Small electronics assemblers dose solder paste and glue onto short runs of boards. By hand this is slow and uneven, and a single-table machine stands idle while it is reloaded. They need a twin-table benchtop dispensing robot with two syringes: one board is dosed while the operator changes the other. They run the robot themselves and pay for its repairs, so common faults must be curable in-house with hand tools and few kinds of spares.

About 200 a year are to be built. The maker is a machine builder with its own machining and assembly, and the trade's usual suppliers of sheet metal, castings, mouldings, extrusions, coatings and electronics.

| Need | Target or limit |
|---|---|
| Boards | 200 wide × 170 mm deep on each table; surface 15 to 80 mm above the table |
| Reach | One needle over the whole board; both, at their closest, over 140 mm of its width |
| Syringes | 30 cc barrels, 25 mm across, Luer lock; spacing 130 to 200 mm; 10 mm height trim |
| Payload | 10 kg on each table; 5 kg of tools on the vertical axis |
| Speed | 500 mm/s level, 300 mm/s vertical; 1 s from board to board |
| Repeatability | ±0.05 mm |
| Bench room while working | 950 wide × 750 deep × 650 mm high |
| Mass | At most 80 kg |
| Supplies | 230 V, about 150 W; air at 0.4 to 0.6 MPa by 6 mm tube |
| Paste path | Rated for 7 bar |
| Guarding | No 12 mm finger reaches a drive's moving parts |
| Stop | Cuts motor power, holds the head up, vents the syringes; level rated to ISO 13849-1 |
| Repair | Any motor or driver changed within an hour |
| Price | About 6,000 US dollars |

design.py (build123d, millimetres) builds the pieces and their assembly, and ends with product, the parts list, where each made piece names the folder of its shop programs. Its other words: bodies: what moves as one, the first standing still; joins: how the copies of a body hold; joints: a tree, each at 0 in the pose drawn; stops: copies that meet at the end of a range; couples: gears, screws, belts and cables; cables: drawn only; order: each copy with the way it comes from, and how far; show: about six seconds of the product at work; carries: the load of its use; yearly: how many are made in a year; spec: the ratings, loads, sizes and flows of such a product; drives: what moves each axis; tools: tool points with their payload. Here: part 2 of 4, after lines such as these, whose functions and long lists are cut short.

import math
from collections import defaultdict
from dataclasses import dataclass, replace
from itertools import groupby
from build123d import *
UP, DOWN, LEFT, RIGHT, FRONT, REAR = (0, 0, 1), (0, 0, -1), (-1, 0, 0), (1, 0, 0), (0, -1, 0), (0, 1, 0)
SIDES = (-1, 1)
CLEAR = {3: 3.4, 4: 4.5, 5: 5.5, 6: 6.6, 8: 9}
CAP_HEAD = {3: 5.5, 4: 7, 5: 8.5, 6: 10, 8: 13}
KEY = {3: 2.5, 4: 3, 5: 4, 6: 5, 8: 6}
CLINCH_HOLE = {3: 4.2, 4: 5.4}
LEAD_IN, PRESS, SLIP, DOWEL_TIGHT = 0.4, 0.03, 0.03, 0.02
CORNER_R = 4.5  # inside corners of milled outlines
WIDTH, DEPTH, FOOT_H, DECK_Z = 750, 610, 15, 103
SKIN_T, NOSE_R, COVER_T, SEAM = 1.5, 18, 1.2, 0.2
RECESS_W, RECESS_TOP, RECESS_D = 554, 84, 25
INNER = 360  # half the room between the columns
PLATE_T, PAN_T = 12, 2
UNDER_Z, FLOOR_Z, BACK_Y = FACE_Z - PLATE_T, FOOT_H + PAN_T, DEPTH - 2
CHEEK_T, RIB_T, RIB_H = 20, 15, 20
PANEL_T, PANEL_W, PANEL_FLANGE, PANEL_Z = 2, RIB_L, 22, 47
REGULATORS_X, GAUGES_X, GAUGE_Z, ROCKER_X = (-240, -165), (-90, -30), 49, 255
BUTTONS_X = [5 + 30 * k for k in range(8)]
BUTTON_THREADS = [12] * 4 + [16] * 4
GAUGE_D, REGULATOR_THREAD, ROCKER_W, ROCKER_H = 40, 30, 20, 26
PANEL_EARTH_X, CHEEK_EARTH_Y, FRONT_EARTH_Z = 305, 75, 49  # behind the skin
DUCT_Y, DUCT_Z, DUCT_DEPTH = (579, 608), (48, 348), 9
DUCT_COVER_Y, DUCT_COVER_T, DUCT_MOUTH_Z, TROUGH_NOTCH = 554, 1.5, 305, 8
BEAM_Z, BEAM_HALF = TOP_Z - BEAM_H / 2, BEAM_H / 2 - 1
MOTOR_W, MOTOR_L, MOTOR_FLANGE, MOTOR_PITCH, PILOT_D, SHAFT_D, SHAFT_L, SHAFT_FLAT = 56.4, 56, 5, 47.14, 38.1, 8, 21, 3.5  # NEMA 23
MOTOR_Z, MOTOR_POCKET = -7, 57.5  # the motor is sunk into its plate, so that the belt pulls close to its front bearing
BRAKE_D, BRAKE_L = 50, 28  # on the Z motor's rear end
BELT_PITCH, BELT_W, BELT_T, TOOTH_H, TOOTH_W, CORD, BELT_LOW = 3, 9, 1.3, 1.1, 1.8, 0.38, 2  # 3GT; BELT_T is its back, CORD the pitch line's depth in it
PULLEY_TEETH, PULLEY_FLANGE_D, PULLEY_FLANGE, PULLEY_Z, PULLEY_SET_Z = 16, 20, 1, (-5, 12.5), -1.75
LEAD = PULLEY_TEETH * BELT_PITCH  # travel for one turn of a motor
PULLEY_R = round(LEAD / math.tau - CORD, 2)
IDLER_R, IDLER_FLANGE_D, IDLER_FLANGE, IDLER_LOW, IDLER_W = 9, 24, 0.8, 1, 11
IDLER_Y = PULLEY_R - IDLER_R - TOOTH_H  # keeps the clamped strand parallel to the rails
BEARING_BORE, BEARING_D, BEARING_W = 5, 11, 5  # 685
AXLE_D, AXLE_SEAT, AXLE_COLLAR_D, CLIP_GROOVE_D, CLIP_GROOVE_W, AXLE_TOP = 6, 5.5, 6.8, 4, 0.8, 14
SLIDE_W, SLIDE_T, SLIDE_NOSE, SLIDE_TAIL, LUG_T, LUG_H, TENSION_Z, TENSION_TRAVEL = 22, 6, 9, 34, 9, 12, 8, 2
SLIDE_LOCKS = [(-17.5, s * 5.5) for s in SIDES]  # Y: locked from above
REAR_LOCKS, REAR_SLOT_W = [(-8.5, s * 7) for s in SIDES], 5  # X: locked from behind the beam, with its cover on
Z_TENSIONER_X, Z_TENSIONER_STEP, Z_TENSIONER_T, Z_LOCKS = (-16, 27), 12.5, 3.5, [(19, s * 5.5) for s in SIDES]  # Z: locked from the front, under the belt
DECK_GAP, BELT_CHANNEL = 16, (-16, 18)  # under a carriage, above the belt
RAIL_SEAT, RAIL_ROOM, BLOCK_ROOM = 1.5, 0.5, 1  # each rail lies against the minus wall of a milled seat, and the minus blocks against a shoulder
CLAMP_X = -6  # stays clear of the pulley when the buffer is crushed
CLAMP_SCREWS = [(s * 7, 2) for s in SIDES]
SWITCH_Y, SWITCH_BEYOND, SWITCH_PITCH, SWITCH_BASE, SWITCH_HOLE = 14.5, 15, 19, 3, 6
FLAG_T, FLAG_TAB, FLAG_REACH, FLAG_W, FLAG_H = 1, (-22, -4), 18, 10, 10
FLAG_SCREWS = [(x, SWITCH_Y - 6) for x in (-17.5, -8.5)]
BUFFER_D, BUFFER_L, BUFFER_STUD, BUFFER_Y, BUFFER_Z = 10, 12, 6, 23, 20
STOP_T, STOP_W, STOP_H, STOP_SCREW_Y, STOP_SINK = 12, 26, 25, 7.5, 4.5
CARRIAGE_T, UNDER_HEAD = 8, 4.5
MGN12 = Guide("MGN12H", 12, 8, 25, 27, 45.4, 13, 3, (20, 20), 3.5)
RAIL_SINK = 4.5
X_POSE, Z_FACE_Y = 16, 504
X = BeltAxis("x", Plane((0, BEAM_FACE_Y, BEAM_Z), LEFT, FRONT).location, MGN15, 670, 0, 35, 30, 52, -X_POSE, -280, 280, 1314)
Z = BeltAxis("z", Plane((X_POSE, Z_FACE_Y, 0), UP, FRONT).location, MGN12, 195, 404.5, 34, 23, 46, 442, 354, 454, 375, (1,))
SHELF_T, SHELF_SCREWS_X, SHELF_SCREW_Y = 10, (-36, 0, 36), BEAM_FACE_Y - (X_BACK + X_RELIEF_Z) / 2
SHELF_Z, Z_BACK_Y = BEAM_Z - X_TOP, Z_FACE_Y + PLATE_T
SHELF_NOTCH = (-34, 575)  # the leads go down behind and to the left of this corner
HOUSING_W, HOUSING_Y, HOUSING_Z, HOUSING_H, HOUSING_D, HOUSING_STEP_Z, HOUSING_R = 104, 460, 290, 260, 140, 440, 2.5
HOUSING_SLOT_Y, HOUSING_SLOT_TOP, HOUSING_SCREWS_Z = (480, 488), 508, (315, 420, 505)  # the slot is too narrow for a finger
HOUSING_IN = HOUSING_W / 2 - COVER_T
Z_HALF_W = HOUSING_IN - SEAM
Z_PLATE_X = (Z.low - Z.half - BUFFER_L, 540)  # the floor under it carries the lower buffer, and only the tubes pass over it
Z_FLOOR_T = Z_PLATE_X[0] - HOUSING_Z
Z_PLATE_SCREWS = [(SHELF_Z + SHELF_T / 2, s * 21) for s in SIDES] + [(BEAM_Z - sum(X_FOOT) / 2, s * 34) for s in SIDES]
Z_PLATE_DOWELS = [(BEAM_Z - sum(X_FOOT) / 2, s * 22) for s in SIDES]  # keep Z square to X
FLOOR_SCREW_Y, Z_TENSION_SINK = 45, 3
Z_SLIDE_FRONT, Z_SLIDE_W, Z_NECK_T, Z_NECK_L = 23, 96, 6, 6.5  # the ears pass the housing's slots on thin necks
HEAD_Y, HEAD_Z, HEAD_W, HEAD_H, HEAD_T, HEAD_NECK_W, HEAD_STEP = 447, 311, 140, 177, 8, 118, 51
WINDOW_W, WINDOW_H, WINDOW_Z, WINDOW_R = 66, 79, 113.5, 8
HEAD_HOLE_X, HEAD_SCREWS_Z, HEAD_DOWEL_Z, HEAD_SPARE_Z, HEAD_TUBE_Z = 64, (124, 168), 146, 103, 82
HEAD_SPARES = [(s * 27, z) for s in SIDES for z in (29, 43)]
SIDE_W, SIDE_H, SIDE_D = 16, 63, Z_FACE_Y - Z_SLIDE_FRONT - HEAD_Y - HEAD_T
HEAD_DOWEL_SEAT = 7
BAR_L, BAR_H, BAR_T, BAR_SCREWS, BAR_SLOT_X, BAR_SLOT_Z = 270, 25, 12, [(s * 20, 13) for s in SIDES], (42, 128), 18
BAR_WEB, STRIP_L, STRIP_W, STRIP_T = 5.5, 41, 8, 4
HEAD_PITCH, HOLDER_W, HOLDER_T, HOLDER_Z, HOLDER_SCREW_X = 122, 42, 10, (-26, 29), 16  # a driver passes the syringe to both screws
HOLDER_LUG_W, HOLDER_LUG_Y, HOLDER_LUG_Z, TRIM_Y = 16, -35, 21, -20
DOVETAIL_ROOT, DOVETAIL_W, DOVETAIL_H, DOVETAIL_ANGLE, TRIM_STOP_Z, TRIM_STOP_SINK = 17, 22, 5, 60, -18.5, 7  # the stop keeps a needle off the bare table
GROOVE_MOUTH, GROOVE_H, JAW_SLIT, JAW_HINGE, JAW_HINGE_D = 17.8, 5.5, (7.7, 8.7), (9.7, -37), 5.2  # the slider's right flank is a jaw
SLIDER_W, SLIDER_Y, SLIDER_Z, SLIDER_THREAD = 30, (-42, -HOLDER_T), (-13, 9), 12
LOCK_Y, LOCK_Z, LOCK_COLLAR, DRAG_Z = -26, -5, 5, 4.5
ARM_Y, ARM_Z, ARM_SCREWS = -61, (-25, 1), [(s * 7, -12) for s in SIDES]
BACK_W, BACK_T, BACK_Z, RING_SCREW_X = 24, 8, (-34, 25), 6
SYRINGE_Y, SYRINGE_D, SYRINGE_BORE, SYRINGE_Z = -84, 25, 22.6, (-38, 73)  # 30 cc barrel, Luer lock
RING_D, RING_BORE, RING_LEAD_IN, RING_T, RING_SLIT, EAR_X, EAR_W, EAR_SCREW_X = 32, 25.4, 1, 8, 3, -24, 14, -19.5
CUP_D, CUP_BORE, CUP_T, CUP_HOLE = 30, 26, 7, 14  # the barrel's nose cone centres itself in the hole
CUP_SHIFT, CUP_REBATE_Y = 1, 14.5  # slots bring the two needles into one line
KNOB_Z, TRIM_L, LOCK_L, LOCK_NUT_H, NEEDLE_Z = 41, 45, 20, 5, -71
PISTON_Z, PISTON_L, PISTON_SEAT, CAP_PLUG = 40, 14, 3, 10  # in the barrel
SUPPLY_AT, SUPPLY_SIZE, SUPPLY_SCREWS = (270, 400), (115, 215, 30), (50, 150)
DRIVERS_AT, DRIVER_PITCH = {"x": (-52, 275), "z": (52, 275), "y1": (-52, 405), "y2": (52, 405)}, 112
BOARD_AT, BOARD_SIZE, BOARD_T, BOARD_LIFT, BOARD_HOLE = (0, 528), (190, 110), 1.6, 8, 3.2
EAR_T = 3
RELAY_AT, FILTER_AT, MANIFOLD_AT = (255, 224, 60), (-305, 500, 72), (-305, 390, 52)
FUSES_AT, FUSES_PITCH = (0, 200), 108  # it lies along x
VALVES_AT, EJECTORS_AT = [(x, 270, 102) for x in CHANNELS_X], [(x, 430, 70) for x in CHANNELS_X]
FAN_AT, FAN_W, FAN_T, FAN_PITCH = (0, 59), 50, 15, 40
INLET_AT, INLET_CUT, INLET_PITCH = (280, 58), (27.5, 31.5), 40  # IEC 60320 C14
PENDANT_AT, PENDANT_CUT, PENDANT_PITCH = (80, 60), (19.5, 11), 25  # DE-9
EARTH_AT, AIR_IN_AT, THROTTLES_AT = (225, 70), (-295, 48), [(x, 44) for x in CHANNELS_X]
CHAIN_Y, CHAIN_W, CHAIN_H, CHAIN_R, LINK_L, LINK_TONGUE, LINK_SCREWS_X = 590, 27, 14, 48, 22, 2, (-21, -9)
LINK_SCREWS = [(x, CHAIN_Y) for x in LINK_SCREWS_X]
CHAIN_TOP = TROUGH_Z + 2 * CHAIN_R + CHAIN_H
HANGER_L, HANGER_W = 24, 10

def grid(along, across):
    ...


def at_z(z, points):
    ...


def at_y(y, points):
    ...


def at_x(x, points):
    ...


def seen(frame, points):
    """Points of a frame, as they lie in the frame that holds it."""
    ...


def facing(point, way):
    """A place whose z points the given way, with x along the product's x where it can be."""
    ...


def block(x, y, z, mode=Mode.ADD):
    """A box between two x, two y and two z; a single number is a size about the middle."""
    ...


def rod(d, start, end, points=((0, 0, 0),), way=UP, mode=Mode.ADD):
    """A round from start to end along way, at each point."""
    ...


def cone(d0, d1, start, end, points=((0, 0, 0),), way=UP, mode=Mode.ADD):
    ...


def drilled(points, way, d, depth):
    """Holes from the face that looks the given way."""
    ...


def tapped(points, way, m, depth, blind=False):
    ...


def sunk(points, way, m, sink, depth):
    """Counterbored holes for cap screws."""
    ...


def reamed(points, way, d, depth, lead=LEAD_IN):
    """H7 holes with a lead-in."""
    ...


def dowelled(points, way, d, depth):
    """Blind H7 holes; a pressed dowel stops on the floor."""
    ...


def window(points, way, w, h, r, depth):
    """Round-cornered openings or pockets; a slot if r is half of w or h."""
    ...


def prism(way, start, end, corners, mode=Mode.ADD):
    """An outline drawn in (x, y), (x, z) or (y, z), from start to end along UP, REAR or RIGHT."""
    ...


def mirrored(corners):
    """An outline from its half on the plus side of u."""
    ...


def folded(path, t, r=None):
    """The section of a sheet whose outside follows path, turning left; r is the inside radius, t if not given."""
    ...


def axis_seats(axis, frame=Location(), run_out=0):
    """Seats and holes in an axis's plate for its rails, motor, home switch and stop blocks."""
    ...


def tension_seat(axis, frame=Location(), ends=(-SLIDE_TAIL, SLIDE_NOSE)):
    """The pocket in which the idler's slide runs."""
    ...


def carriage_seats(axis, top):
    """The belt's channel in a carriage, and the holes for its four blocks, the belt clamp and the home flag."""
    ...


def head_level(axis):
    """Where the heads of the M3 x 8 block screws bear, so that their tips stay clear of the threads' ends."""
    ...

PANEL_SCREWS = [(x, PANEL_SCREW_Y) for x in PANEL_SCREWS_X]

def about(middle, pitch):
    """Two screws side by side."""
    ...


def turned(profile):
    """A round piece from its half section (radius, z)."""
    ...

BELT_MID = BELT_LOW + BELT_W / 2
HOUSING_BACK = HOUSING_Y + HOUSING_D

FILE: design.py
def make_shelf():
    with BuildPart() as shelf:
        half, back, (x, y) = HOUSING_IN - 0.5, HOUSING_BACK - COVER_T - 0.5, SHELF_NOTCH
        prism(UP, 0, SHELF_T, [(-half, Z_BACK_Y), (half, Z_BACK_Y), (half, back, 3), (x, back), (x, y, CORNER_R), (-half, y)])
        sunk([(x, SHELF_SCREW_Y, SHELF_T) for x in SHELF_SCREWS_X], UP, 5, 5.5, SHELF_T)
        sunk(at_z(SHELF_T, LINK_SCREWS), UP, 3, 3.5, SHELF_T)
        tapped([(y, Z_BACK_Y, SHELF_T / 2) for z, y in Z_PLATE_SCREWS if z > BEAM_Z], FRONT, 5, 12, blind=True)
    return shelf.part


def make_chain_hanger():
    with BuildPart() as hanger:
        block(HANGER_L, HANGER_W, (0, SHELF_Z - CHAIN_TOP))
        drilled([(x - sum(LINK_SCREWS_X) / 2, 0, 0) for x in LINK_SCREWS_X], DOWN, CLEAR[3], SHELF_Z - CHAIN_TOP)
    return hanger.part


# Z unit

FLOOR_SCREWS = [(s * FLOOR_SCREW_Y, -PLATE_T / 2) for s in SIDES]
Z_TENSION = (IDLER_Y, -SLIDE_T / 2)


def make_z_plate():
    with BuildPart() as plate:
        block(Z_PLATE_X, 2 * Z_HALF_W, (-PLATE_T, 0))
        axis_seats(Z, run_out=SLIDE_TAIL)  # the rails' seats and the tensioner's pocket are open at the lower end
        tension_seat(Z, ends=(-SLIDE_TAIL, Z_TENSIONER_X[1]))
        tapped(at_z(-SLIDE_T, Z.at_idler(Z_LOCKS)), UP, 4, PLATE_T - SLIDE_T)
        sunk(at_z(0, Z_PLATE_SCREWS), UP, 5, 6, PLATE_T)
        reamed(at_z(-PLATE_T, Z_PLATE_DOWELS), DOWN, 4 + SLIP, PLATE_T)
        tapped(at_x(Z_PLATE_X[0], FLOOR_SCREWS), LEFT, 4, 11.5, blind=True)
        for way in (FRONT, REAR):
            tapped([(x, way[1] * Z_HALF_W, -PLATE_T / 2) for x in HOUSING_SCREWS_Z], way, 3, 6, blind=True)
    return plate.part


def on_slide(z):
    """Both sides' places on the Z slide of a height on the head plate."""
    return [(HEAD_Z + z - Z.pose, s * HEAD_HOLE_X) for s in SIDES]


def make_z_slide():
    with BuildPart() as slide:
        body, ear, root, shoulder = Z_SLIDE_W / 2, HEAD_W / 2, Z.half - SIDE_H, Z.guide.block_w / 2 - Z.gauge
        half = [(body, -Z.half), (body, root, CORNER_R), (ear, root), (ear, Z.half)]
        prism(UP, Z.pad, Z_SLIDE_FRONT, [(x, y, *r) for y, x, *r in mirrored(half)])
        block(2 * Z.half, (shoulder, BELT_CHANNEL[0]), (Z.pad - RAIL_SEAT, Z.pad))  # the minus blocks lie against this rib
        for s in SIDES:
            block(2 * Z.half, (s * body, s * (body + Z_NECK_L)), (Z.pad, Z_SLIDE_FRONT - Z_NECK_T), Mode.SUBTRACT)
        carriage_seats(Z, Z_SLIDE_FRONT)
        tapped(at_z(Z_SLIDE_FRONT, [p for z in HEAD_SCREWS_Z for p in on_slide(z)]), UP, 4, Z_SLIDE_FRONT - Z.pad)
        dowelled(at_z(Z_SLIDE_FRONT, on_slide(HEAD_DOWEL_Z)), UP, 4 - DOWEL_TIGHT, HEAD_DOWEL_SEAT)
    return slide.part


HOUSING_TOP = HOUSING_Z + HOUSING_H
HOUSING_SCREWS = [(Z_FACE_Y + PLATE_T / 2, z) for z in HOUSING_SCREWS_Z]


def make_z_housing():
    with BuildPart() as housing:
        half = HOUSING_W / 2
        prism(UP, HOUSING_Z, HOUSING_TOP, folded([(-half, Z_BACK_Y), (-half, HOUSING_Y), (half, HOUSING_Y), (half, Z_BACK_Y)], COVER_T, HOUSING_R))
        near, far = HOUSING_SLOT_Y
        prism(RIGHT, -half, half, [(near, HOUSING_Z), (far, HOUSING_Z), (far, HOUSING_SLOT_TOP, 2), (near, HOUSING_SLOT_TOP, 2)], Mode.SUBTRACT)
        drilled(at_x(half, HOUSING_SCREWS), RIGHT, CLEAR[3], HOUSING_W)
    return housing.part


def make_z_hood():
    with BuildPart() as cover:
        t, half, back, top, relief = COVER_T, HOUSING_W / 2, HOUSING_BACK, HOUSING_TOP, 2.5 * COVER_T
        prism(UP, HOUSING_STEP_Z, top - relief, folded([(half, Z_BACK_Y), (half, back), (-half, back), (-half, Z_BACK_Y)], t))
        prism(RIGHT, relief - half, half - relief, folded([(back, HOUSING_STEP_Z), (back, top), (back - 2 * relief, top)], t))
        prism(UP, top - t, top, mirrored([(HOUSING_IN - SEAM, HOUSING_Y + t, HOUSING_R), (HOUSING_IN - SEAM, back - relief)]))
        for s in SIDES:
            block((s * HOUSING_IN, s * half), (Z_BACK_Y, back - relief), (top - relief, top))
    return cover.part


def make_z_floor():
    with BuildPart() as floor:
        half = HOUSING_IN - 0.5
        prism(UP, 0, Z_FLOOR_T, mirrored([(half, HOUSING_Y + COVER_T + 0.5, HOUSING_R), (half, Z_BACK_Y, 1)]))
        drilled([(x, Z_FACE_Y - z, 0) for x, z in FLOOR_SCREWS], DOWN, CLEAR[4], Z_FLOOR_T)
        sunk([(-Z_TENSION[0], Z_FACE_Y - Z_TENSION[1], 0)], DOWN, 3, Z_TENSION_SINK, Z_FLOOR_T)
        tapped([(0, Z_FACE_Y - BUFFER_Z, 0)], DOWN, 4, Z_FLOOR_T)
    return floor.part


# Heads


def both(z):
    return [(s * HEAD_HOLE_X, z) for s in SIDES]


HEAD_SCREWS = [p for z in HEAD_SCREWS_Z for p in both(z)]
HEAD_SINK, BAR_SINK, ARM_SINK = 4.2, 3.5, 3.5


def make_head_plate():
    with BuildPart() as plate:
        neck, half = HEAD_NECK_W / 2, HEAD_W / 2
        prism(REAR, 0, HEAD_T, mirrored([(neck, 0), (neck, HEAD_STEP, CORNER_R), (half, HEAD_STEP, 3), (half, HEAD_H)]))
        window([(0, 0, WINDOW_Z)], FRONT, WINDOW_W, WINDOW_H, WINDOW_R, HEAD_T)
        sunk(at_y(0, HEAD_SCREWS), FRONT, 4, HEAD_SINK, HEAD_T)
        reamed(at_y(HEAD_T, both(HEAD_DOWEL_Z)), REAR, 4 + SLIP, HEAD_T)
        drilled(at_y(0, both(HEAD_TUBE_Z)), FRONT, 4.5, HEAD_T)
        tapped(at_y(0, both(HEAD_SPARE_Z) + HEAD_SPARES), FRONT, 4, HEAD_T)
        tapped(at_y(0, BAR_SCREWS), FRONT, 5, HEAD_T)
    return plate.part


def make_side_block():
    with BuildPart() as side:
        edge = HEAD_W / 2 - HEAD_HOLE_X
        block((edge - SIDE_W, edge), (0, SIDE_D), (HEAD_H - SIDE_H, HEAD_H))
        drilled([(0, 0, z) for z in HEAD_SCREWS_Z], FRONT, CLEAR[4], SIDE_D)
        for way, y in ((FRONT, 0), (REAR, SIDE_D)):
            reamed([(0, y, HEAD_DOWEL_Z)], way, 4 + SLIP, SIDE_D)
    return side.part


def make_crossbar():
    with BuildPart() as bar:
        block(BAR_L, (-BAR_T, 0), (0, BAR_H))
        middles, run = [(s * sum(BAR_SLOT_X) / 2, 0, BAR_SLOT_Z) for s in SIDES], BAR_SLOT_X[1] - BAR_SLOT_X[0]
        window(middles, REAR, run + CLEAR[4], CLEAR[4], CLEAR[4] / 2, BAR_T)
        window(middles, REAR, run + STRIP_L - 2 * HOLDER_SCREW_X + 1, STRIP_W + 0.4, STRIP_W / 2 + 0.2, BAR_T - BAR_WEB)
        sunk(at_y(-BAR_T, BAR_SCREWS), FRONT, 5, BAR_SINK + 2, BAR_T)
    return bar.part


HOLDER_SCREWS = [(s * HOLDER_SCREW_X, BAR_SLOT_Z) for s in SIDES]
RING_SCREWS = [(s * RING_SCREW_X, ARM_Y - BACK_T / 2) for s in SIDES]


def make_nut_strip():
    with BuildPart() as strip:
        with BuildSketch():
            SlotOverall(STRIP_L, STRIP_W)
        extrude(amount=STRIP_T)
        tapped([(s * HOLDER_SCREW_X, 0, STRIP_T) for s in SIDES], UP, 4, STRIP_T)
    return strip.part


def flank(depth, play=0):
    """Half the dovetail's width, so far in front of the base's face."""
    angle = math.radians(DOVETAIL_ANGLE)
    return DOVETAIL_ROOT / 2 + depth / math.tan(angle) + play / math.sin(angle)


def flank_depth(width, play=0):
    """How far in front of the base's face the dovetail has this width."""
    return (width / 2 - flank(0, play)) * math.tan(math.radians(DOVETAIL_ANGLE))


def make_holder_base(undercut=True):
    with BuildPart() as base:
        top, face, tip = HOLDER_Z[1], -HOLDER_T, DOVETAIL_W / 2
        block(HOLDER_W, (face, 0), HOLDER_Z)
        side = [(flank(0), face), (tip, face - flank_depth(DOVETAIL_W))] if undercut else [(tip, face)]
        prism(UP, *HOLDER_Z, mirrored([*side, (tip, face - DOVETAIL_H)]))
        block(HOLDER_LUG_W, (HOLDER_LUG_Y, face), (HOLDER_LUG_Z, top))
        sunk(at_y(face, HOLDER_SCREWS), FRONT, 4, HEAD_SINK, HOLDER_T)  # the slider passes over their heads
        drilled([(0, TRIM_Y, top)], UP, 4.2, top - HOLDER_LUG_Z)
        tapped([(0, 0, TRIM_STOP_Z)], REAR, 3, HOLDER_T + DOVETAIL_H)
        sunk([(0, 0, TRIM_STOP_Z)], REAR, 3, TRIM_STOP_SINK, TRIM_STOP_SINK + 1)
    return base.part


def make_trim_slider(groove=True):
    """A screw sets its jaw to slide without play; the lock knob draws the jaw shut, and the flanks pull the slider flat on the base."""
    with BuildPart() as slider:
        (low, top), face, side = SLIDER_Z, SLIDER_Y[1], SLIDER_W / 2
        block(SLIDER_W, SLIDER_Y, SLIDER_Z)
        block(SLIDER_W, (ARM_Y, SLIDER_Y[0]), ARM_Z)
        tapped([(0, TRIM_Y, top)], UP, 4, SLIDER_THREAD)
        drilled([(0, TRIM_Y, low)], DOWN, CLEAR[4], top - low - SLIDER_THREAD)
        drilled([(*JAW_HINGE, top)], UP, JAW_HINGE_D, top - low)
        for m, z in ((4, LOCK_Z), (3, DRAG_Z)):
            tapped([(side, LOCK_Y, z)], RIGHT, m, side + 1.5, blind=True)
            drilled([(side, LOCK_Y, z)], RIGHT, CLEAR[m], side - JAW_SLIT[1])
        tapped(at_y(ARM_Y, ARM_SCREWS), FRONT, 3, 9, blind=True)
        if groove:
            mouth = GROOVE_MOUTH / 2
            prism(UP, low, top, mirrored([(mouth, face), (mouth, face - flank_depth(GROOVE_MOUTH, SLIP)), (flank(GROOVE_H, SLIP), face - GROOVE_H)]), Mode.SUBTRACT)
            block(JAW_SLIT, (JAW_HINGE[1], face), SLIDER_Z, Mode.SUBTRACT)
    return slider.part


def make_holder_back():
    with BuildPart() as back:
        block(BACK_W, (ARM_Y - BACK_T, ARM_Y), BACK_Z)
        sunk(at_y(ARM_Y - BACK_T, ARM_SCREWS), FRONT, 3, ARM_SINK, BACK_T)
        for way, z in ((DOWN, BACK_Z[0]), (UP, BACK_Z[1])):
            tapped(at_z(z, RING_SCREWS), way, 3, 9, blind=True)
    return back.part


def ring(d, t, ear=False):
    """A round about the syringe, with a tab that lies on the holder's back."""
    with BuildSketch() as plan:
        Circle(d / 2)
        Rectangle(BACK_W, ARM_Y - SYRINGE_Y, align=(Align.CENTER, Align.MIN))
        if ear:
            Rectangle(-EAR_X, EAR_W, align=(Align.MAX, Align.CENTER))
        fillet([v for v in plan.vertices() if abs(math.hypot(v.X, v.Y) - d / 2) < 0.01 and abs(v.Y) > 0.01], 3.2)
    extrude(plan.sketch, t)


def make_clamp_ring(slit=True):
    with BuildPart() as clamp:
        ring(RING_D, RING_T, ear=True)
        reamed([(0, 0, RING_T)], UP, RING_BORE, RING_T, RING_LEAD_IN)  # the slit lets it spring open for a stout barrel
        sunk([(x, y - SYRINGE_Y, RING_T) for x, y in RING_SCREWS], UP, 3, ARM_SINK, RING_T)
        tapped([(EAR_SCREW_X, -EAR_W / 2, RING_T / 2)], FRONT, 3, EAR_W)
        drilled([(EAR_SCREW_X, -EAR_W / 2, RING_T / 2)], FRONT, CLEAR[3], EAR_W / 2)
        if slit:
            block((EAR_X, 0), RING_SLIT, (0, RING_T), Mode.SUBTRACT)
    return clamp.part


def make_cup_ring():
    with BuildPart() as cup:
        ring(CUP_D, CUP_T)
        reamed([(0, 0, CUP_T)], UP, CUP_BORE, BACK_Z[0] - SYRINGE_Z[0], RING_LEAD_IN)
        drilled([(0, 0, CUP_T)], UP, CUP_HOLE, CUP_T)
        block(CUP_D, (CUP_REBATE_Y, ARM_Y - SYRINGE_Y), (0, ARM_SINK), Mode.SUBTRACT)
        window([(x, y - SYRINGE_Y, 0) for x, y in RING_SCREWS], DOWN, CLEAR[3], CLEAR[3] + 2 * CUP_SHIFT, CLEAR[3] / 2, CUP_T)
    return cup.part


# Standard parts


def hexagon(across, start, end, mode=Mode.ADD):
    with BuildSketch(Plane.XY.offset(start)) as section:
        RegularPolygon(across / 2, 6, major_radius=False)
    extrude(section.sketch, end - start, mode=mode)


def tube(outer, inner, start, end):
    rod(outer, start, end)
    rod(inner, start, end, mode=Mode.SUBTRACT)


def fluted(d, start, end, count, flute):
    """A round with grooves for the fingers."""
    rod(d, start, end)
    rod(flute, start, end, [(d / 2 * math.cos(a), d / 2 * math.sin(a), 0) for a in (math.tau * (k + 0.5) / count for k in range(count))], mode=Mode.SUBTRACT)


def make_cap_screw(m, length):
    with BuildPart() as screw:
        head, edge = CAP_HEAD[m] / 2, 0.1 * m
        turned([(0, -length), (m / 2 - edge, -length), (m / 2, edge - length), (m / 2, 0), (head, 0), (head, m - edge), (head - edge, m), (0, m)])
        hexagon(KEY[m], 0.45 * m, m, Mode.SUBTRACT)
    return screw.part


def make_button_screw(m, length):
    with BuildPart() as screw:
        head, high = 0.95 * m, 0.55 * m
        turned([(0, -length), (0.4 * m, -length), (m / 2, 0.1 * m - length), (m / 2, 0), (head, 0), (head, 0.15 * high), (0.8 * head, 0.65 * high), (0.45 * head, high), (0, high)])
        hexagon(KEY[m] - 0.5, 0.3 * high, high, Mode.SUBTRACT)
    return screw.part


def make_set_screw(m, length):
    with BuildPart() as screw:
        turned([(0, -length), (0.38 * m, -length), (m / 2, 0.12 * m - length), (m / 2, 0), (0, 0)])
        hexagon(m / 2, -0.39 * length, 0, Mode.SUBTRACT)
    return screw.part


def make_dowel(d, length):
    with BuildPart() as dowel:
        turned([(0, 0), (0.4 * d, 0), (d / 2, 0.18 * d), (d / 2, length - 0.18 * d), (0.4 * d, length), (0, length)])
    return dowel.part


def make_nut(m, insert=False):
    with BuildPart() as nut:
        hexagon(CAP_HEAD[m], 0, 0.8 * m)
        if insert:
            rod(CAP_HEAD[m] - 0.4, 0.8 * m, 1.25 * m)
        rod(m, 0, 1.25 * m, mode=Mode.SUBTRACT)
    return nut.part


def make_clinch_nut(m):
    with BuildPart() as nut:
        across, high = {3: (6.3, 1.5), 4: (7.9, 2)}[m]
        rod(across, 0, high)
        rod(CLINCH_HOLE[m], -0.9, 0)
        rod(m, -0.9, high, mode=Mode.SUBTRACT)
    return nut.part


def make_standoff():
    with BuildPart() as standoff:
        tube(CLINCH_HOLE[3], 3, 0, BOARD_LIFT)
    return standoff.part


def make_earth_stud():
    with BuildPart() as stud:
        rod(4, 0, 12)
    return stud.part


WASHER_T, PLAIN_WASHER_T, LUG_SHEET, LUG_MOUTH = 0.5, 0.8, 0.8, (15, 0, 2.3)


def make_washer():
    with BuildPart() as washer:
        tube(9, 4.3, 0, PLAIN_WASHER_T)
    return washer.part


def make_lock_washer():
    with BuildPart() as washer:
        fluted(8, 0, WASHER_T, 10, 1)
        rod(4.3, 0, WASHER_T, mode=Mode.SUBTRACT)
    return washer.part


def make_earth_lug():
    with BuildPart() as lug:
        block((0, 14), 4, (0, LUG_SHEET))
        tube(8, 4.3, 0, LUG_SHEET)
        rod(4.5, -7, 0, [LUG_MOUTH], RIGHT)
    return lug.part


def make_clip():
    with BuildPart() as clip:
        tube(9, CLIP_GROOVE_D, 0, 0.7)
        block((0, 5), 3.4, (0, 0.7), Mode.SUBTRACT)
    return clip.part


def make_inner_ring():
    with BuildPart() as inner:
        tube(6.9, BEARING_BORE, 0, BEARING_W)
    return inner.part


def make_outer_ring():
    with BuildPart() as outer:
        tube(BEARING_D, 9.4, 0, BEARING_W)
        tube(9.6, 7, 0.3, BEARING_W - 0.3)
    return outer.part


def make_ring_nut(m, across, high):
    with BuildPart() as nut:
        fluted(across, 0, high, 8, 2)
        rod(m, 0, high, mode=Mode.SUBTRACT)
    return nut.part


def make_foot():
    with BuildPart() as foot:
        cone(22, 26, -FOOT_H, 0)
        rod(8, 0, 14)
    return foot.part


def make_edge_guard():
    with BuildPart() as guard:
        length = DUCT_Y[1] - DUCT_Y[0] - 1
        block(DUCT_COVER_T + 2, length, (-5, 1))
        block(DUCT_COVER_T - 0.1, length, (-5, 0), Mode.SUBTRACT)
    return guard.part


# Bought drive parts


def rail_section(guide, play=0):
    half, race = guide.rail_w / 2 + play, guide.rail_h - 3
    return mirrored([(half, 0), (half, race - 1.2), (half - 1, race), (half, race + 1.2), (half, guide.rail_h + play)])


def make_rail(axis):
    with BuildPart() as rail:
        prism(RIGHT, -axis.rail_l / 2, axis.rail_l / 2, rail_section(axis.guide))
        holes = [(x, 0, axis.guide.rail_h) for x in axis.rail_holes]
        drilled(holes, UP, 6, RAIL_SINK)
        drilled(holes, UP, 3.5, axis.guide.rail_h)
    return rail.part


def make_block(guide):
    with BuildPart() as runner:
        block(guide.block_l, guide.block_w - 1, (guide.lift, guide.height - 0.5))  # end caps and wipers
        block(guide.block_l - 14, guide.block_w, (guide.lift, guide.height))
        prism(RIGHT, -guide.block_l / 2, guide.block_l / 2, rail_section(guide, 0.04), Mode.SUBTRACT)
        tapped(at_z(guide.height, grid(*guide.screws)), UP, 3, guide.thread)
    return runner.part


MOTOR_PLUG, BRAKE_PLUG = (-MOTOR_W / 2 - 7, 0, 8 - MOTOR_L), (0, -BRAKE_D / 2 - 4, -MOTOR_L - BRAKE_L / 2)


def make_motor_stator(brake=False):
    with BuildPart() as stator:
        half, notch = MOTOR_W / 2, MOTOR_PITCH / 2 - 4.8
        prism(UP, -MOTOR_FLANGE, 0, mirrored([(half, s * half, 4) for s in SIDES]))
        prism(UP, -MOTOR_L, -MOTOR_FLANGE, mirrored([(notch, -half), (notch, -notch, 4), (half, -notch), (half, notch), (notch, notch, 4), (notch, half)]))
        rod(PILOT_D, 0, 1.6)
        block((-half, MOTOR_PLUG[0]), 16, (MOTOR_PLUG[2] - 4, MOTOR_PLUG[2] + 4))  # keyed four-pin plug
        drilled(at_z(0, grid(MOTOR_PITCH, MOTOR_PITCH)), UP, 4.6, MOTOR_FLANGE)
        rod(SHAFT_D + 0.06, 4 - MOTOR_L, 1.6, mode=Mode.SUBTRACT)
        rod(30.4, 11.9 - MOTOR_L, -9.9, mode=Mode.SUBTRACT)
        if brake:  # springs close it, and its coil opens it
            rod(BRAKE_D, -MOTOR_L - BRAKE_L, -MOTOR_L)
            block(6, (BRAKE_PLUG[1], 1 - BRAKE_D / 2), (BRAKE_PLUG[2] - 4, BRAKE_PLUG[2] + 4))  # keyed two-pin plug
    return stator.part


def make_motor_rotor():
    with BuildPart() as rotor:
        rod(SHAFT_D, 5 - MOTOR_L, SHAFT_L)
        rod(30, 12 - MOTOR_L, -10)
        block((SHAFT_FLAT, SHAFT_D), SHAFT_D, (2.5, SHAFT_L), Mode.SUBTRACT)
        block(SHAFT_D, (SHAFT_FLAT, SHAFT_D), (2.5, SHAFT_L), Mode.SUBTRACT)
    return rotor.part


def make_pulley():
    with BuildPart() as pulley:
        (low, top), start = PULLEY_Z, BELT_LOW - 0.5
        fluted(2 * PULLEY_R, start, top - PULLEY_FLANGE, PULLEY_TEETH, TOOTH_W)
        rod(PULLEY_FLANGE_D, low, start)
        rod(PULLEY_FLANGE_D, top - PULLEY_FLANGE, top)
        rod(SHAFT_D + 0.02, low, top, mode=Mode.SUBTRACT)
        for way in (RIGHT, REAR):
            rod(4, 0, PULLEY_FLANGE_D / 2, [(0, 0, PULLEY_SET_Z)], way, Mode.SUBTRACT)
    return pulley.part


def make_belt(axis):
    """From the pulley's middle; the strand on the plus side is the clamped one."""
    with BuildPart() as belt:
        span = axis.motor - axis.idler
        slant = 2 * math.atan(-IDLER_Y / span)
        ray, idler = Vector(math.sin(slant), -math.cos(slant)), Vector(-span, IDLER_Y)
        for grow, mode in ((BELT_T, Mode.ADD), (0, Mode.SUBTRACT)):
            r, big = PULLEY_R + grow, IDLER_R + TOOTH_H + grow
            with BuildSketch(Plane.XY.offset(BELT_LOW)):
                with BuildLine():
                    Line((-span, r), (0, r))
                    ThreePointArc((0, r), (r, 0), ray * r)
                    Line(ray * r, idler + ray * big)
                    ThreePointArc(idler + ray * big, idler - Vector(big, 0), (-span, r))
                make_face()
            extrude(amount=BELT_W, dir=UP, mode=mode)
        wrap = IDLER_R + TOOTH_H
        count = int(math.pi * wrap / BELT_PITCH)
        with BuildSketch(Plane.XY.offset(BELT_LOW)):
            with Locations(idler), PolarLocations(IDLER_R + TOOTH_W / 2, count, 90 + 90 / count, 180):
                Circle(TOOTH_W / 2)
        extrude(amount=BELT_W, dir=UP)
    return belt.part


def make_home_switch():
    with BuildPart() as switch:
        block(8, SWITCH_PITCH + 7, (0, SWITCH_BASE))
        for s in SIDES:
            block(7, (s * 2.5, s * 6.3), (SWITCH_BASE, 12))
        rod(SWITCH_HOLE, -PLATE_T, 0)  # plug, through the plate
        drilled([(0, s * SWITCH_PITCH / 2, SWITCH_BASE) for s in SIDES], UP, 3.3, SWITCH_BASE)
    return switch.part


def make_buffer():
    with BuildPart() as buffer:
        rod(BUFFER_D, 0, BUFFER_L)
        rod(4, -BUFFER_STUD, 0)
    return buffer.part


def make_chain_end():
    with BuildPart() as link:
        block((0, LINK_L), CHAIN_W, (0, CHAIN_H))
        block((0, LINK_L), 20, (LINK_TONGUE, CHAIN_H - 2), Mode.SUBTRACT)
        block((-28, 0), CHAIN_W, (0, LINK_TONGUE))
        drilled([(x, 0, 0) for x in LINK_SCREWS_X], DOWN, CLEAR[3], LINK_TONGUE)
    return link.part


# Bought parts of the heads


def make_thumb_screw(length, across, high, collar=0):
    with BuildPart() as screw:
        if collar:
            rod(7, -collar, 0)
        cone(9, across - 3, 0, high - 5)
        fluted(across, high - 5, high, 12, 2)
        rod(4, -length, 0)
    return screw.part


WIPE = 0.06
BARREL_L = SYRINGE_Z[1] - SYRINGE_Z[0]
NEEDLE_L = SYRINGE_Z[0] - NEEDLE_Z
CAP_BARB = (0, 12, HEAD_TUBE_Z - SYRINGE_Z[1])


def make_syringe():
    with BuildPart() as barrel:
        r, bore = SYRINGE_D / 2, SYRINGE_BORE / 2
        prism(UP, BARREL_L - 2, BARREL_L, mirrored([(r, -r - 1, 8), (22, -6, 3), (22, 6, 3), (r, r + 1, 8)]))
        rod(SYRINGE_BORE, 0, BARREL_L, mode=Mode.SUBTRACT)
        turned([(1, -18), (2, -18), (2, -10), (5, -10), (5, -5), (7, 0), (r, 0), (r, BARREL_L), (bore, BARREL_L), (bore, PISTON_SEAT), (1, -4)])
    return barrel.part


def make_piston():
    with BuildPart() as piston:
        r = (SYRINGE_BORE + WIPE) / 2
        turned([(0, -6), (r, 0), (r, PISTON_L), (r - 1, PISTON_L), (r - 1, 1), (0, -4.5)])
    return piston.part


def make_syringe_cap():
    with BuildPart() as cap:
        jaw = [(17, -5), (26.5, -5), (26.5, 3, 2), (0, 3), (0, 0), (23, 0), (23, -2), (17, -2)]  # turns under the barrel's flange
        for s in SIDES:
            prism(REAR, -8, 8, [(s * x, *rest) for x, *rest in jaw])
        rod(SYRINGE_BORE + WIPE, -CAP_PLUG, 0)
        rod(SYRINGE_D, 0, 3)
        rod(8, 3, CAP_BARB[2] + 3)
        rod(3, 0, CAP_BARB[1], [(0, 0, CAP_BARB[2])], REAR)
        rod(2.5, -CAP_PLUG, CAP_BARB[2] + 1.25, mode=Mode.SUBTRACT)
        rod(2, 0, CAP_BARB[1], [(0, 0, CAP_BARB[2])], REAR, Mode.SUBTRACT)
    return cap.part


def make_needle():
    with BuildPart() as needle:
        turned([(0.42, -NEEDLE_L), (0.64, -NEEDLE_L), (0.64, -22), (2.2, -21), (3, -11), (2, -11), (2, -18.5), (0.42, -20)])  # 18 gauge
    return needle.part


# Bought panel parts, from the panel's face, z toward the user


BUTTON_L = 30

def make_button(thread, across, square=False):
    with BuildPart() as button:
        if square:
            prism(UP, 0, 5, mirrored([(across / 2, s * across / 2, 1) for s in SIDES]))
            block(across - 3, across - 3, (5, 7))
        else:
            rod(across, 0, 4)
            cone(across - 2.5, across - 4, 4, 6.5)
        rod(thread, -12, 0)
        rod(thread - 2, -24, -12)
        block(7, 4, (-BUTTON_L, -24))  # keyed plug
    return button.part


ROCKER_TABS = at_z(-29, grid(10, 14))


def make_rocker_body():
    with BuildPart() as body:
        block(ROCKER_W + 4, ROCKER_H + 4, (0, 2))
        block(ROCKER_W, ROCKER_H, (-20, 0))
        for s in SIDES:  # clips behind the panel
            edge = s * ROCKER_H / 2
            prism(RIGHT, -5, 5, [(edge, -PANEL_T), (edge + s * 0.6, -PANEL_T), (edge, -10)])
        for x, y, z in ROCKER_TABS:
            block((x - 0.4, x + 0.4), (y - 3, y + 3), (z, -20))
    return body.part


def make_rocker():
    with BuildPart() as rocker:
        half = ROCKER_H / 2 - 1
        prism(RIGHT, 1 - ROCKER_W / 2, ROCKER_W / 2 - 1, [(-half, 2), (half, 2), (half, 3), (0, 4), (1 - half, 7)])
    return rocker.part


GAUGE_L, GAUGE_STUDS, GAUGE_PORT = 24, [(s * 13, 0) for s in SIDES], (0, 0, -44)


def make_gauge_case():
    with BuildPart() as case:
        r = GAUGE_D / 2
        turned([(0, GAUGE_PORT[2]), (5, GAUGE_PORT[2]), (5, -GAUGE_L), (r, -GAUGE_L), (r, 0), (r + 3, 0), (r + 3, 3), (r + 1, 6), (r - 1, 6), (r - 1, 2), (0, 2)])
        rod(3, -GAUGE_L - 9, -GAUGE_L, at_z(0, GAUGE_STUDS))
    return case.part


def make_gauge_dial():
    with BuildPart() as dial:
        tube(GAUGE_D - 2, 1.5, 2, 4)
        with BuildSketch(Plane.XY.offset(4)):
            with PolarLocations(GAUGE_D / 2 - 4.5, 21, -45, 270, endpoint=True):
                Rectangle(3.5, 0.6)
        extrude(amount=-0.3, mode=Mode.SUBTRACT)
    return dial.part


def make_gauge_pointer():
    with BuildPart() as pointer:
        rod(1.5, 2, 4)
        rod(4, 4, 5)
        prism(UP, 4.4, 5, [(-12, -11.5), (-11.5, -12), (5, 3.5), (3.5, 5)])
    return pointer.part


def make_gauge_clamp():
    with BuildPart() as clamp:
        half, low = GAUGE_D / 2 + 4, -GAUGE_L - 3
        prism(REAR, -8, 8, folded([(-half, -PANEL_T), (-half, low), (half, low), (half, -PANEL_T)], 1.5))
        drilled(at_z(low, GAUGE_STUDS), DOWN, CLEAR[3], 1.5)
        drilled([(0, 0, low)], DOWN, 11, 1.5)
    return clamp.part


REGULATOR_PORTS = [(-12, -9, -54), (12, -9, -54), (0, 10, -54)]  # supply, outlet, gauge


def make_regulator():
    with BuildPart() as regulator:
        block(40, 40, (-42, -PANEL_T))
        rod(REGULATOR_THREAD, -PANEL_T, 9)
        fluted(27, 9, 31, 12, 3)
        cone(24, 21, 31, 33)
        rod(10, 0, 12, REGULATOR_PORTS)
    return regulator.part


# Bought units on the tray, from its top


def feet(width, pitch, edge=4):
    """A foot plate with two screw holes along y."""
    block(width, pitch + 2 * edge, (0, EAR_T))
    drilled([(0, s * pitch / 2, EAR_T) for s in SIDES], UP, CLEAR[3], EAR_T)


SUPPLY_TERMINALS = {name: (x, -SUPPLY_SIZE[1] / 2, 12) for name, x in dict(live=42, neutral=32.5, earth=23, minus=4, plus=-15, board=-34).items()}


def make_supply():
    with BuildPart() as supply:
        w, long, h = SUPPLY_SIZE
        block(w, (14 - long / 2, long / 2), (0, h))
        block(w, (-long / 2, 14 - long / 2), (0, 6))
        block(96, (-long / 2, 14 - long / 2), (6, 20))  # covered terminal strip
        window([(0, 35 + 7 * k, h) for k in range(7)], UP, 56, 4, 2, 2)  # fan grille
        tapped(at_z(0, grid(*SUPPLY_SCREWS)), DOWN, 4, 6)
    return supply.part


DRIVER_PLUGS = {"signal": (49, 28, 18), "motor": (49, -14, 18), "power": (49, -36, 18)}


def make_driver():
    with BuildPart() as driver:
        feet(75, DRIVER_PITCH, 3)
        block(75, 100, (EAR_T, 34))
        for k in range(6):  # heat sink
            block((-34 + 5 * k, -31.5 + 5 * k), 100, (12, 34), Mode.SUBTRACT)
        for y, width in ((28, 32), (-14, 22), (-36, 12)):
            block((37.5, 49), (y - width / 2, y + width / 2), (10, 24))
    return driver.part


RELAY_TABS = {"in": (0, 25, 20), "out": (-20, -6, 20), "coil": (-20, 6, 20)}


def make_relay():
    with BuildPart() as relay:
        feet(32, RELAY_AT[2])
        block(32, 44, (EAR_T, 30))
        block((-20, 0), 22, (16, 24))
        block(16, (22, 25), (16, 24))
    return relay.part


FUSES_L = FUSES_PITCH - 12
FUSE_FEEDS = {name: (x, -FUSES_L / 2, 9) for name, x in dict(relay=-6, minus=0, board=6).items()}
FUSE_OUTLETS = {name: (x, s * FUSES_L / 2, 18) for name, (x, s) in dict(z=(8, -1), y2=(0, -1), board=(-8, -1), x=(8, 1), y1=(0, 1)).items()}


def make_fuse_block():
    with BuildPart() as fuses:
        feet(24, FUSES_PITCH)
        block(24, FUSES_L, (EAR_T, 22))
        for k in range(6):  # the fuses' backs
            block(11, (12 * k - 32, 12 * k - 28), (22, 25))
    return fuses.part


FILTER_PORTS = [(10, s * 42, 20) for s in SIDES]


def make_filter():
    with BuildPart() as unit:
        feet(32, FILTER_AT[2])
        block(20, 50, (EAR_T, 10))
        rod(32, -30, 30, [(0, 0, 19.5)], REAR)
        rod(10, -42, 42, [(10, 0, 20)], REAR)
    return unit.part


MANIFOLD_PORTS = {"in": (10, 28, 20), "out": [(x, -28, 20) for x in (-12, 12)], "ejector": [(26, y, 20) for y in (-10, 10)]}


def make_manifold():
    with BuildPart() as manifold:
        feet(36, MANIFOLD_AT[2])
        block(36, 40, (EAR_T, 28))
        rod(10, -8, 0, [MANIFOLD_PORTS["in"]], REAR)
        rod(10, 0, 8, MANIFOLD_PORTS["out"], REAR)
        rod(9, -8, 0, MANIFOLD_PORTS["ejector"], RIGHT)
    return manifold.part


VALVE_PORTS = {"in": (0, -46, 20), "out": (0, 46, 30), "exhaust": (0, 46, 16), "coil": (0, -3, 34)}


def make_valve():
    with BuildPart() as valve:
        feet(18, VALVES_AT[0][2])
        block(18, 76, (EAR_T, 24))
        block(22, 28, (EAR_T, 32))  # coil
        block(18, (22, 38), (24, 36))
        block(10, 6, (32, 36))  # its plug
        rod(10, 0, 8, [VALVE_PORTS["in"]], REAR)
        rod(9, -8, 0, [VALVE_PORTS["out"], VALVE_PORTS["exhaust"]], REAR)
    return valve.part


EJECTOR_PORTS = {"vacuum": (0, -30, 16), "in": (0, 30, 16)}
EJECTOR_H = 22


def make_ejector():
    with BuildPart() as ejector:
        feet(16, EJECTORS_AT[0][2])
        block(16, 44, (EAR_T, EJECTOR_H))
        rod(9, -30, 30, [(0, 0, 16)], REAR)
        tapped([(0, -10, EJECTOR_H)], UP, 5, 6)
    return ejector.part


def make_silencer():
    with BuildPart() as silencer:
        rod(5, -4, 0)
        hexagon(8, 0, 3)
        cone(7, 5, 3, 11)
    return silencer.part


# Bought parts on the rear cover, from its outside, z to the rear


def make_fan():
    with BuildPart() as fan:
        high, low = -SKIN_T, -SKIN_T - FAN_T
        prism(UP, low, high, mirrored([(FAN_W / 2, s * FAN_W / 2, 4) for s in SIDES]))
        rod(FAN_W - 3, low, high, mode=Mode.SUBTRACT)
        rod(22, low, high - 1)
        block(FAN_W - 1, 2, (low, low + 2))
        with Locations(*[Rot(0, 0, 360 * k / 7) * Pos(16, 0, (low + high) / 2) * Rot(40, 0, 0) for k in range(7)]):
            Box(13, 11, 0.8)
        drilled(at_z(high, grid(FAN_PITCH, FAN_PITCH)), UP, 3.5, FAN_T)
    return fan.part


def flanged_socket(cut, pitch, depth, flange, hole):
    """A body that fits the cut-out, and a flange between two heights with a hole at each side."""
    prism(UP, *flange, mirrored([(pitch / 2 + 4, s * (cut[1] / 2 + 1), 3) for s in SIDES]))
    prism(UP, -depth, 0, mirrored([(cut[0] / 2 - 0.5, s * (cut[1] / 2 - 0.3), 1.5) for s in SIDES]))
    rod(hole, *flange, at_z(0, about((0, 0), pitch)), mode=Mode.SUBTRACT)


INLET_FLANGE, PENDANT_FLANGE = (0, 3), (-SKIN_T - 3, -SKIN_T)
INLET_TABS = {"live": (7, -4, -29), "neutral": (-7, -4, -29), "earth": (0, -8, -29)}


def make_mains_inlet():
    with BuildPart() as inlet:
        flanged_socket(INLET_CUT, INLET_PITCH, 22, INLET_FLANGE, 3.2)
        prism(UP, -14, 3, mirrored([(8, -14), (12, -10), (12, 2)]), Mode.SUBTRACT)
        block(22, (5, 13), (2, 3), Mode.SUBTRACT)  # fuse drawer
        for x, y, z in INLET_TABS.values():
            block((x - 1, x + 1), (y - 2, y + 2), (z, -2))
    return inlet.part


def make_pendant_socket():
    with BuildPart() as socket:
        flanged_socket(PENDANT_CUT, PENDANT_PITCH, 12, PENDANT_FLANGE, 3)
        prism(UP, 0, 7, mirrored([(8.2, -4, 2), (7, 4, 2)]))
        drilled([(2.77 * (k - 2), -1.4, 7) for k in range(5)] + [(2.77 * (k - 1.5), 1.4, 7) for k in range(4)], UP, 1.1, 5)
    return socket.part


def make_air_inlet():
    with BuildPart() as union:
        hexagon(15, 0, 4)
        rod(12, -14, 12)
        rod(10, -22, -14)
        rod(6, -22, 12, mode=Mode.SUBTRACT)
    return union.part


THROTTLE_PORTS = {"in": (0, -12, -36), "out": (0, 0, -36)}


def make_throttle():
    with BuildPart() as throttle:
        rod(16, -28, -SKIN_T)
        rod(12, -SKIN_T, 8)
        fluted(11, 8, 18, 10, 1.2)
        block(11, (-17.5, 0), (-28, -16))
        rod(9, 0, 8, THROTTLE_PORTS.values())
    return throttle.part


# Assembly: each copy gets its place, its body and its step

PLACES, BODIES, JOINS = defaultdict(list), defaultdict(list), []
ORDER, JOINTS, STOPS, COUPLES, DRIVES = [], [], [], [], []
BODIES["frame"] = []
HERE = Location()


def turn(frame, way):
    """A direction of a frame, as it points in the product."""
    return [round(v, 6) for v in (frame * Pos(*way)).position - frame.position]


def spot(frame, point):
    return [round(v, 3) for v in seen(frame, [point])[0]]


def copies(piece, body, *places):
    names = [f"{piece}-{len(PLACES[piece]) + k + 1}" for k in range(len(places))]
    PLACES[piece] += places
    BODIES[body] += names
    return names


def step(steps, names, way, travel=40, frame=HERE):
    steps.append({"put": names, "from": turn(frame, way), "travel": travel})
    return names


def put(steps, piece, body, places, way, travel=40, frame=HERE):
    """Copies at places of a frame, which come in from the given way."""
    return step(steps, copies(piece, body, *[frame * place for place in places]), way, travel, frame)


def fasten(steps, piece, body, points, way, frame=HERE, travel=45):
    """Screws, nuts and pins that stand on points and come in along their own axis."""
    return put(steps, piece, body, [facing(point, way) for point in points], way, travel, frame)


def join(names, other, kind):
    JOINS.extend([name, other, kind] for name in names)


def group(steps, name, own, way, travel, frame=HERE):
    steps.append({"group": name, "steps": own})
    step(steps, ["@" + name], way, travel, frame)


def with_dowels(steps, piece, body, dowel, points, way, depth, frame=HERE):
    """A piece whose dowels are pressed home on the bench, before it is fitted."""
    name = put(steps, piece, body, [HERE], UP, 40, frame)[0]
    join(put(steps, dowel, body, [facing(point, way) * Pos(0, 0, -depth) for point in points], way, 45, frame), name, "press")
    return name


def fit_motor(steps, axis, body):
    """The pulley is set on the shaft's flats, with thread locker; then the motor goes into its pilot bore from behind."""
    own, frame, rotor, kind = [], axis.frame * Pos(axis.motor, 0, 0), axis.name + " motor", "Brake motor" if axis is Z else "Motor"
    seat = frame * Pos(0, 0, MOTOR_Z)
    parts = copies(kind + " stator", body, seat * Rot(0, 0, MOTOR_TURN[axis.name])) + copies(kind + " rotor", rotor, seat)
    step(own, parts, DOWN, 40, frame)
    put(own, "Pulley", rotor, [HERE], UP, 40, frame)
    for way in (RIGHT, REAR):
        fasten(own, "Set screw M4x5", rotor, [(way[0] * (SHAFT_FLAT + 5), way[1] * (SHAFT_FLAT + 5), PULLEY_SET_Z)], way, frame, 15)
    group(steps, rotor, own, DOWN, 40, frame)
    fasten(steps, "Cap screw M4x12", body, at_z(MOTOR_Z - MOTOR_FLANGE, axis.motor_screws), DOWN, axis.frame, 95 if axis is Z else 70)
    rated, speed = (95, 300) if axis is Z else (78, 500)  # 0.74 N m at 375 rpm, 0.6 at 625, 1.2 standing; the belt may work at 180 N
    DRIVES.append({"joint": axis.name, "by": parts, "rated": rated, "peak": 155, "speed": speed, "brake": axis is Z})


MOTOR_TURN = {"y1": 180, "y2": 180, "x": 0, "z": 180}  # where each motor's plug points: the Y motors' face the rear opening


def fit_idler(steps, axis, body, seat):
    """The axle is pressed into its seat; the idler, with both bearings pressed in, slides on and is clipped."""
    own, frame, wheel = [], axis.frame * Pos(axis.idler, IDLER_Y, 0), axis.name + " idler"
    axle = put(steps, "Idler axle", body, [HERE], UP, 20, frame)
    join(axle, seat, "press")
    idler = put(own, "Idler", wheel, [Pos(0, 0, IDLER_LOW)], UP, 20, frame)
    for z, way in ((IDLER_LOW, DOWN), (IDLER_LOW + IDLER_W - BEARING_W, UP)):
        outer = copies("Bearing outer ring", wheel, frame * Pos(0, 0, z))
        step(own, outer + copies("Bearing inner ring", body, frame * Pos(0, 0, z)), way, 15, frame)
        join(outer, idler[0], "press")
    group(steps, wheel, own, UP, 25, frame)
    put(steps, "Idler clip", body, [Pos(0, 0, IDLER_LOW + IDLER_W) * Rot(0, 0, 180)], RIGHT, 12, frame)
    return idler[0]


def fit_tension_slide(steps, axis):
    own = []
    piece, body = ("Z tensioner", "carriage") if axis is Z else ("Tension slide", "frame")
    slide = put(own, piece, body, [Pos(axis.idler, IDLER_Y, 0)], UP, 30, axis.frame)
    idler = fit_idler(own, axis, body, slide[0])
    group(steps, axis.name + " tensioner", own, UP, 30, axis.frame)
    if axis is Z:
        fasten(steps, "Cap screw M3x14", body, at_x(HOUSING_Z + Z_TENSION_SINK, [Z_TENSION]), LEFT, Z.frame)
        fasten(steps, "Button screw M4x10", body, at_z(Z_TENSIONER_T - SLIDE_T, Z.at_idler(Z_LOCKS)), UP, Z.frame)
    elif axis is X:
        fasten(steps, "Washer M4", "frame", at_z(-PLATE_T, X.at_idler(REAR_LOCKS)), DOWN, X.frame)
        fasten(steps, "Cap screw M4x12", "frame", at_z(-PLATE_T - PLAIN_WASHER_T, X.at_idler(REAR_LOCKS)), DOWN, X.frame)
    else:
        fasten(steps, "Cap screw M4x12", "frame", at_z(0, axis.at_idler(SLIDE_LOCKS)), UP, axis.frame)
    return idler


def fit_stop(steps, axis, body, end):
    """The buffer is screwed into its block, and takes the carriage end on."""
    own, frame, way = [], axis.frame * Pos(*axis.stop(end)), (-end, 0, 0)
    put(own, "Stop block", body, [HERE], UP, 30, frame)
    buffer = fasten(own, "Buffer", body, [(-end * STOP_T / 2, 0, BUFFER_Z)], way, frame, 15)
    group(steps, f"{axis.name} {'high' if end > 0 else 'low'} stop", own, UP, 35, frame)
    return buffer[0]


def fit_axis(steps, axis, body, moves, piece, dowels, buffers=()):
    """Motor, idler, belt, clamp, rails, blocks, switch, buffers and carriage, and the joints that they make."""
    frame, guide, letter, name = axis.frame, axis.guide, axis.name[0].upper(), axis.name
    fit_motor(steps, axis, body)
    idler = fit_tension_slide(steps, axis)
    pulley, belt = f"Pulley-{len(PLACES['Pulley'])}", copies(letter + " belt", body, frame * Pos(axis.motor, 0, 0))
    steps.append({"put": belt, "in_place": "wound"})  # a closed belt, laid over both wheels while the tensioner is slack
    grip = axis.carriage * Pos(CLAMP_X, 0, 0)
    clamp = put(steps, "Belt clamp", moves, [HERE], UP, 30, grip)
    put(steps, letter + " rail", body, [Pos(axis.rail_mid, s * axis.gauge, -RAIL_SEAT) for s in SIDES], UP, 30, frame)
    screw = "Cap screw M3x10" if guide is MGN12 else "Cap screw M3x12"
    fasten(steps, screw, body, at_z(guide.rail_h - RAIL_SEAT - RAIL_SINK, axis.rail_screws), UP, frame)
    for s in SIDES:  # the blocks are run on from the motor's end
        run = axis.rail_mid + axis.rail_l / 2 - axis.pose - s * axis.block_x + guide.block_l / 2 + 2
        blocks = copies(letter + " block", moves, *[axis.carriage * Pos(x, y, -RAIL_SEAT) for x, y in axis.blocks if x * s > 0])
        steps.append({"put": blocks, "path": [turn(frame, (run, 0, 0)), turn(frame, (0, 0, 30))]})
    put(steps, "Home switch", body, [Pos(axis.switch, SWITCH_Y, 0)], UP, 30, frame)
    fasten(steps, "Cap screw M3x10", body, at_z(SWITCH_BASE, axis.switch_screws), UP, frame)
    buffers = [*buffers, *(fit_stop(steps, axis, body, end) for end in axis.stop_ends)]
    fasten(steps, "Cap screw M4x30", body, at_z(STOP_H - STOP_SINK, axis.stop_screws), UP, frame)
    own = []
    carriage = with_dowels(own, piece, moves, *dowels, axis.carriage)
    put(own, "Home flag", moves, [Pos(axis.half, 0, DECK_GAP)], DOWN, 30, axis.carriage)
    fasten(own, "Button screw M3x6", moves, [(axis.half + x, y, DECK_GAP - FLAG_T) for x, y in FLAG_SCREWS], DOWN, axis.carriage)
    group(steps, name + " carriage", own, UP, 50, frame)
    fasten(steps, "Cap screw M3x8", moves, at_z(head_level(axis), axis.block_screws), UP, axis.carriage)
    fasten(steps, "Cap screw M3x12", moves, at_z(DECK_GAP + UNDER_HEAD, CLAMP_SCREWS), UP, grip)

    sign = -1 if axis is X else 1  # every axis counts along the product's own direction
    ends = [sign * (axis.low - axis.pose), sign * (axis.high - axis.pose)]
    JOINTS.append({"name": name, "type": "slide", "on": body, "moves": moves, "at": spot(axis.carriage, (0, 0, guide.rail_h)), "axis": turn(frame, (sign, 0, 0)), "range": sorted(ends)})
    STOPS.extend({"joint": name, "at": end, "between": [carriage, buffer]} for end, buffer in zip(ends, buffers))
    for wheel, point in ((" motor", (axis.motor, 0, BELT_MID)), (" idler", (axis.idler, IDLER_Y, BELT_MID))):
        JOINTS.append({"name": name + wheel, "type": "hinge", "on": body, "moves": name + wheel, "at": spot(frame, point), "axis": turn(frame, UP)})
    # The clamp is no wheel: it rides on the belt's straight strand, 48 to a turn of the pulley
    COUPLES.append({"follows": name + " motor", "drive": name, "ratio": -sign * 360 / LEAD, "between": [pulley, clamp[0]], "belt": belt[0]})
    COUPLES.append({"follows": name + " idler", "drive": name + " motor", "between": [idler, pulley], "belt": belt[0]})


PANEL_POST = facing((PANEL_EARTH_X, RECESS_D, FRONT_EARTH_Z), REAR)
REAR_POST = facing((EARTH_AT[0], BACK_Y + SKIN_T, EARTH_AT[1]), FRONT)
CHEEK_LUG = Plane((INNER - CHEEK_T - WASHER_T, CHEEK_EARTH_Y, FRONT_EARTH_Z), FRONT, LEFT).location


def lug_places(post, t, first, *others):
    """The incoming earth lies under a nut of its own; the others share the second. Each points its own way."""
    heights = [0, *(LUG_SHEET + 0.8 * 4 + k * LUG_SHEET for k in range(len(others)))]
    return [post * Pos(0, 0, t + WASHER_T + z) * Rot(0, 0, angle) for z, angle in zip(heights, (first, *others))]


PANEL_LUGS, REAR_LUGS = lug_places(PANEL_POST, PANEL_T, 180, 0), lug_places(REAR_POST, SKIN_T, 0, 180, 270)


def fit_earth(steps, sheet, post, t, lugs, way):
    """A stud that is clinched into the bare sheet and masked from the coat, with its lugs."""
    join(put(steps, "Earth stud", "frame", [post], -Vector(way), 20), sheet, "press")
    put(steps, "Lock washer", "frame", [post * Pos(0, 0, t)], way)
    for place in lugs:
        put(steps, "Earth lug", "frame", [place], way)
        if place in (lugs[0], lugs[-1]):
            put(steps, "Nut M4", "frame", [place * Pos(0, 0, LUG_SHEET)], way)


def build_panel():
    own, on = [], lambda x, z: facing((x, RECESS_D, z), FRONT)
    panel = put(own, "Front panel", "frame", [HERE], UP)[0]
    for z, way in ((UNDER_Z - PANEL_T, DOWN), (FLOOR_Z + PANEL_T, UP)):
        join(fasten(own, "Clinch nut M4", "frame", at_z(z, PANEL_SCREWS), way, travel=10), panel, "press")
    fit_earth(own, panel, PANEL_POST, PANEL_T, PANEL_LUGS, REAR)
    regulators = [on(x, PANEL_Z) for x in REGULATORS_X]
    put(own, "Regulator", "frame", regulators, REAR, 70)
    put(own, "Regulator nut", "frame", regulators, FRONT)
    for x in GAUGES_X:
        gauge = on(x, GAUGE_Z)
        case, dial, pointer = step(own, [name for piece in ("Gauge case", "Gauge dial", "Gauge pointer") for name in copies(piece, "frame", gauge)], FRONT, 60)
        join([case, pointer], dial, "press")
        put(own, "Gauge clamp", "frame", [gauge], REAR, 60)
        fasten(own, "Nut M3", "frame", at_z(-GAUGE_L - 3, GAUGE_STUDS), DOWN, gauge)
    for piece, x, thread in zip(["Small button"] * 4 + ["Start button"] * 2 + ["Reset button", "Stop button"], BUTTONS_X, BUTTON_THREADS):
        put(own, piece, "frame", [on(x, PANEL_Z)], FRONT)
        fasten(own, f"Ring nut M{thread}", "frame", [(x, RECESS_D + PANEL_T, PANEL_Z)], REAR)
    rocker = step(own, [name for piece in ("Rocker body", "Rocker") for name in copies(piece, "frame", on(ROCKER_X, GAUGE_Z))], FRONT)
    join(rocker[:1], panel, "snap")
    return own
